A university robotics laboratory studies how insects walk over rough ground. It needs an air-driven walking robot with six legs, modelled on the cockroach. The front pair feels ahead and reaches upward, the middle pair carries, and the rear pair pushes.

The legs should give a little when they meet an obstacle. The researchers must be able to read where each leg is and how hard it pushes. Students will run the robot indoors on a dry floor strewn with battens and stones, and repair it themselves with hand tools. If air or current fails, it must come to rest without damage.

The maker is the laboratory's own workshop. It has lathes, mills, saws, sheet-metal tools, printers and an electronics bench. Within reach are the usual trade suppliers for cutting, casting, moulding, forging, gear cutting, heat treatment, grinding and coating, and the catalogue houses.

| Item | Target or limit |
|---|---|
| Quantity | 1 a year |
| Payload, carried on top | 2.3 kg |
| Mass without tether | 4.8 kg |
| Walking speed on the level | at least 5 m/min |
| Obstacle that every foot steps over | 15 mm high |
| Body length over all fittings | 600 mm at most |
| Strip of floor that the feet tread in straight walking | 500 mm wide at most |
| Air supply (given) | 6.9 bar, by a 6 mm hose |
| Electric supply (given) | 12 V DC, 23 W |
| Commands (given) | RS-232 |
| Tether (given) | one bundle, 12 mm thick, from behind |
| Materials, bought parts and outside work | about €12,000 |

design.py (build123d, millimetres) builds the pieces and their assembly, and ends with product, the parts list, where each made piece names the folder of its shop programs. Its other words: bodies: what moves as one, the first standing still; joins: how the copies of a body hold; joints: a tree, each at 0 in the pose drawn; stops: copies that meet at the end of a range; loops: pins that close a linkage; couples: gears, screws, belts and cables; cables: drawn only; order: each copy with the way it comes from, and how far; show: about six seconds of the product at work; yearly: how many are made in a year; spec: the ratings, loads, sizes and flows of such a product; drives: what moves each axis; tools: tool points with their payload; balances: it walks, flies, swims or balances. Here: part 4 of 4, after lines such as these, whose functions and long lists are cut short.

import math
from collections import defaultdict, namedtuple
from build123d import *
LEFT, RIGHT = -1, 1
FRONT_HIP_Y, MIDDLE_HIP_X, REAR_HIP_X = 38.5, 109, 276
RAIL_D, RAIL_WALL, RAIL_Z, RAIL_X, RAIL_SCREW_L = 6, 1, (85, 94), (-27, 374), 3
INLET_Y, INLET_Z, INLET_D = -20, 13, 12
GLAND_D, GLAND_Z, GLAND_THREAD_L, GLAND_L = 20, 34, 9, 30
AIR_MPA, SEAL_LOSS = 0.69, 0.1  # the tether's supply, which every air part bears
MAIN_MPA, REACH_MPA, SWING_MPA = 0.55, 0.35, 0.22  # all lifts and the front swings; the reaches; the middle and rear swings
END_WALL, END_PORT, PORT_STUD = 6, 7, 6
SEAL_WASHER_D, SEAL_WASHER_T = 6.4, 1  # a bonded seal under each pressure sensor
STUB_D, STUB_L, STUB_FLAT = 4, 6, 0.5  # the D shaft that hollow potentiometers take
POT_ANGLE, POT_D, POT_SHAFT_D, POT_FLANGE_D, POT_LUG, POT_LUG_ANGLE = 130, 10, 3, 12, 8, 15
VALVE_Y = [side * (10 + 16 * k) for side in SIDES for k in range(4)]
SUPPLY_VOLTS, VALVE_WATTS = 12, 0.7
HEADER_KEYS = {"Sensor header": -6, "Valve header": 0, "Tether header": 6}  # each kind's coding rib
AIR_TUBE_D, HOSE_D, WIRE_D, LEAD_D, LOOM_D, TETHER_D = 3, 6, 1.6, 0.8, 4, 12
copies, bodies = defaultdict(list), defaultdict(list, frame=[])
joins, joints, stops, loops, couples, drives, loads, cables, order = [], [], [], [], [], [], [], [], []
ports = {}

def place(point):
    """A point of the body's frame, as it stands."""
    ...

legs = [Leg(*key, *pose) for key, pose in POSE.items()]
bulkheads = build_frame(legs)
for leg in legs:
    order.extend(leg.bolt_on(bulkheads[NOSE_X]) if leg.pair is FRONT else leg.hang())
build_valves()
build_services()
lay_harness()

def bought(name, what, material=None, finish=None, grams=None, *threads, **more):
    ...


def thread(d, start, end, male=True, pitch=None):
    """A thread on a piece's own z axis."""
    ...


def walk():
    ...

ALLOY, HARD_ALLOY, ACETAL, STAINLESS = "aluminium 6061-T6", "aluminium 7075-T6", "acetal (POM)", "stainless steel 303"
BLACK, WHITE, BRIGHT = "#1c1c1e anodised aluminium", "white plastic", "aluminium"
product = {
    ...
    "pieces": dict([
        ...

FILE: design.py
        *[bought(name, f"miniature relieving air pressure regulator, preset {10 * mpa:g} bar, swivel M6 outlet with seal, {inlet} inlet for 6 mm hose",
                 ALLOY, finish, grams, thread(6, 0, -4))
          for name, mpa, inlet, finish, grams in (("Regulator", SWING_MPA, "through", BRIGHT, 18), ("Main regulator", MAIN_MPA, "barb", BLACK, 16),
                                                  ("Reach regulator", REACH_MPA, "barb", BLACK, 16))],
        bought("Hose elbow", "swivel barb elbow M6 for 6 mm hose, with seal", "brass", "nickel", 5, thread(6, 0, -4)),
        bought("Air coupling", "bulkhead quick coupling M12 x 1 with plug, 10 bar", "brass", "chrome", 48, thread(INLET_D, 0, -12, pitch=1)),
        bought("Coupling nut", "lock nut M12 x 1", "brass", "nickel", 4, thread(INLET_D, 0, 4, male=False, pitch=1)),
        bought("Tether gland", f"cable gland M{GLAND_D} x 1.5 for 6 to {TETHER_D} mm", "PA6", "black plastic", 9,
               thread(GLAND_D, 0, -GLAND_THREAD_L, pitch=1.5)),
        bought("Gland nut", f"gland lock nut M{GLAND_D} x 1.5", "PA6", "black plastic", 2, thread(GLAND_D, 0, 6, male=False, pitch=1.5)),
        bought("Pressure sensor", "differential pressure sensor module -10 to 10 bar, swivel M3 stud and 3 mm barb, with plug, 5 V 0.01 W", "PBT-GF30",
               "#34363a plastic", 2.5, thread(3, 0, -PORT_STUD - SEAL_WASHER_T)),
        *[bought(name, f"hollow-shaft potentiometer 10k for a {STUB_D} mm D shaft, with lug and plug, 5 V", "PBT-GF30", "black plastic", grams)
          for name, grams in (("Ring pot", 1.3), ("Ring pot rotor", 0.2))],
        *[bought(name, f"endless potentiometer 10k, {POT_D} mm, {POT_SHAFT_D} mm D shaft, with lug and plug, 5 V", material, finish, grams)
          for name, material, finish, grams in (("Knee pot", "PBT-GF30", "#34363a plastic", 1.5), ("Knee pot shaft", STAINLESS, "steel", 0.8))],
        bought("Rail plug", "keyed 18-way wire-to-wire connector pair, 2 mm pitch, 2 A, on a clip for 6 mm tube", "PA6", "black plastic", 3),
        *[bought(name, f"right-angle shrouded 14-way header with keyed plug, 2.54 mm, 3 A, coding {code}", "PBT-GF30", "black plastic", 3)
          for name, code in zip(HEADER_KEYS, "ABC")]]),
    "bodies": bodies,
    "joins": joins,
    "joints": joints,
    "stops": stops,
    "loops": loops,
    "couples": couples,
    "drives": drives,
    # 12 V, 1.9 A with every valve on: from the bench supply down the tether, through the board's 2.5 A fuse. The coils' share goes back down
    #   the tether through the bench's stop button, which drops all valves; a 3/2 valve that drops vents its side of the cylinder.
    # 5 V, 0.1 A: from the board's L7805, for the controller, the shift registers and the sensors.
    # Air, 6.9 bar: tether, coupling and regulators. 5.5 bar: manifold 2 for the front legs, manifold 3 for the other lifts. 3.5 bar: manifold 1 for
    #   the reaches. 2.2 bar: manifold 4 for the middle and rear swings. One valve and one tube for each side of each cylinder.
    # Valves, 58 mA each: a 2N7002 with a flyback diode, the loom of the valve's row, 2 of the 16 used ways of that row's plug, two leads.
    # 16 potentiometers and 16 differential pressure sensors: three cores each to their leg's plug, which has 18 ways for at most six of them.
    #   The loom's half of each plug bridges the supply contacts, so that a loom has 8 signals at most and 2 supply cores. Each signal has a CD4051 input.
    # Commands: RS-232 down the tether. There is no brake and no fan.
    # The controller keeps a middle hip 10 degrees down or more while its leg is right back and the rear one right forward, or shin and knee would meet.
    # It works each foot's force out from the pressure sensors, and vents a leg at 9 N m in its shin: cylinders that stall together could exceed that.
    "cables": cables,
    "order": order,
    "balances": True,
    "tools": [{"on": "Rail-2", "at": place((MIDDLE_HIP_X, 0, RAIL_Z[1] + RAIL_D / 2)), "payload_kg": 2.3}],
    "show": walk(),
    "spec": {"grams": 4800, "volts": SUPPLY_VOLTS, "watts": 23, "loads": loads,
             "flows": [{"of": "air", "bar": 10 * mpa, "bore": 2, "in": place(ports[a].at - ports[a].out), "out": place(ports[b].at - ports[b].out)}
                       for a, b, mpa in (("inlet plug", "inlet", AIR_MPA), ("regulator in", "regulator by", AIR_MPA),
                                         ("main regulator in", f"gallery 2 {RIGHT}", AIR_MPA), (f"gallery 3 {LEFT}", f"gallery 3 {RIGHT}", AIR_MPA),
                                         ("regulator in", f"stud 4 {max(VALVE_Y)}", AIR_MPA), ("reach regulator in", f"stud 1 {min(VALVE_Y)}", AIR_MPA))]},
}
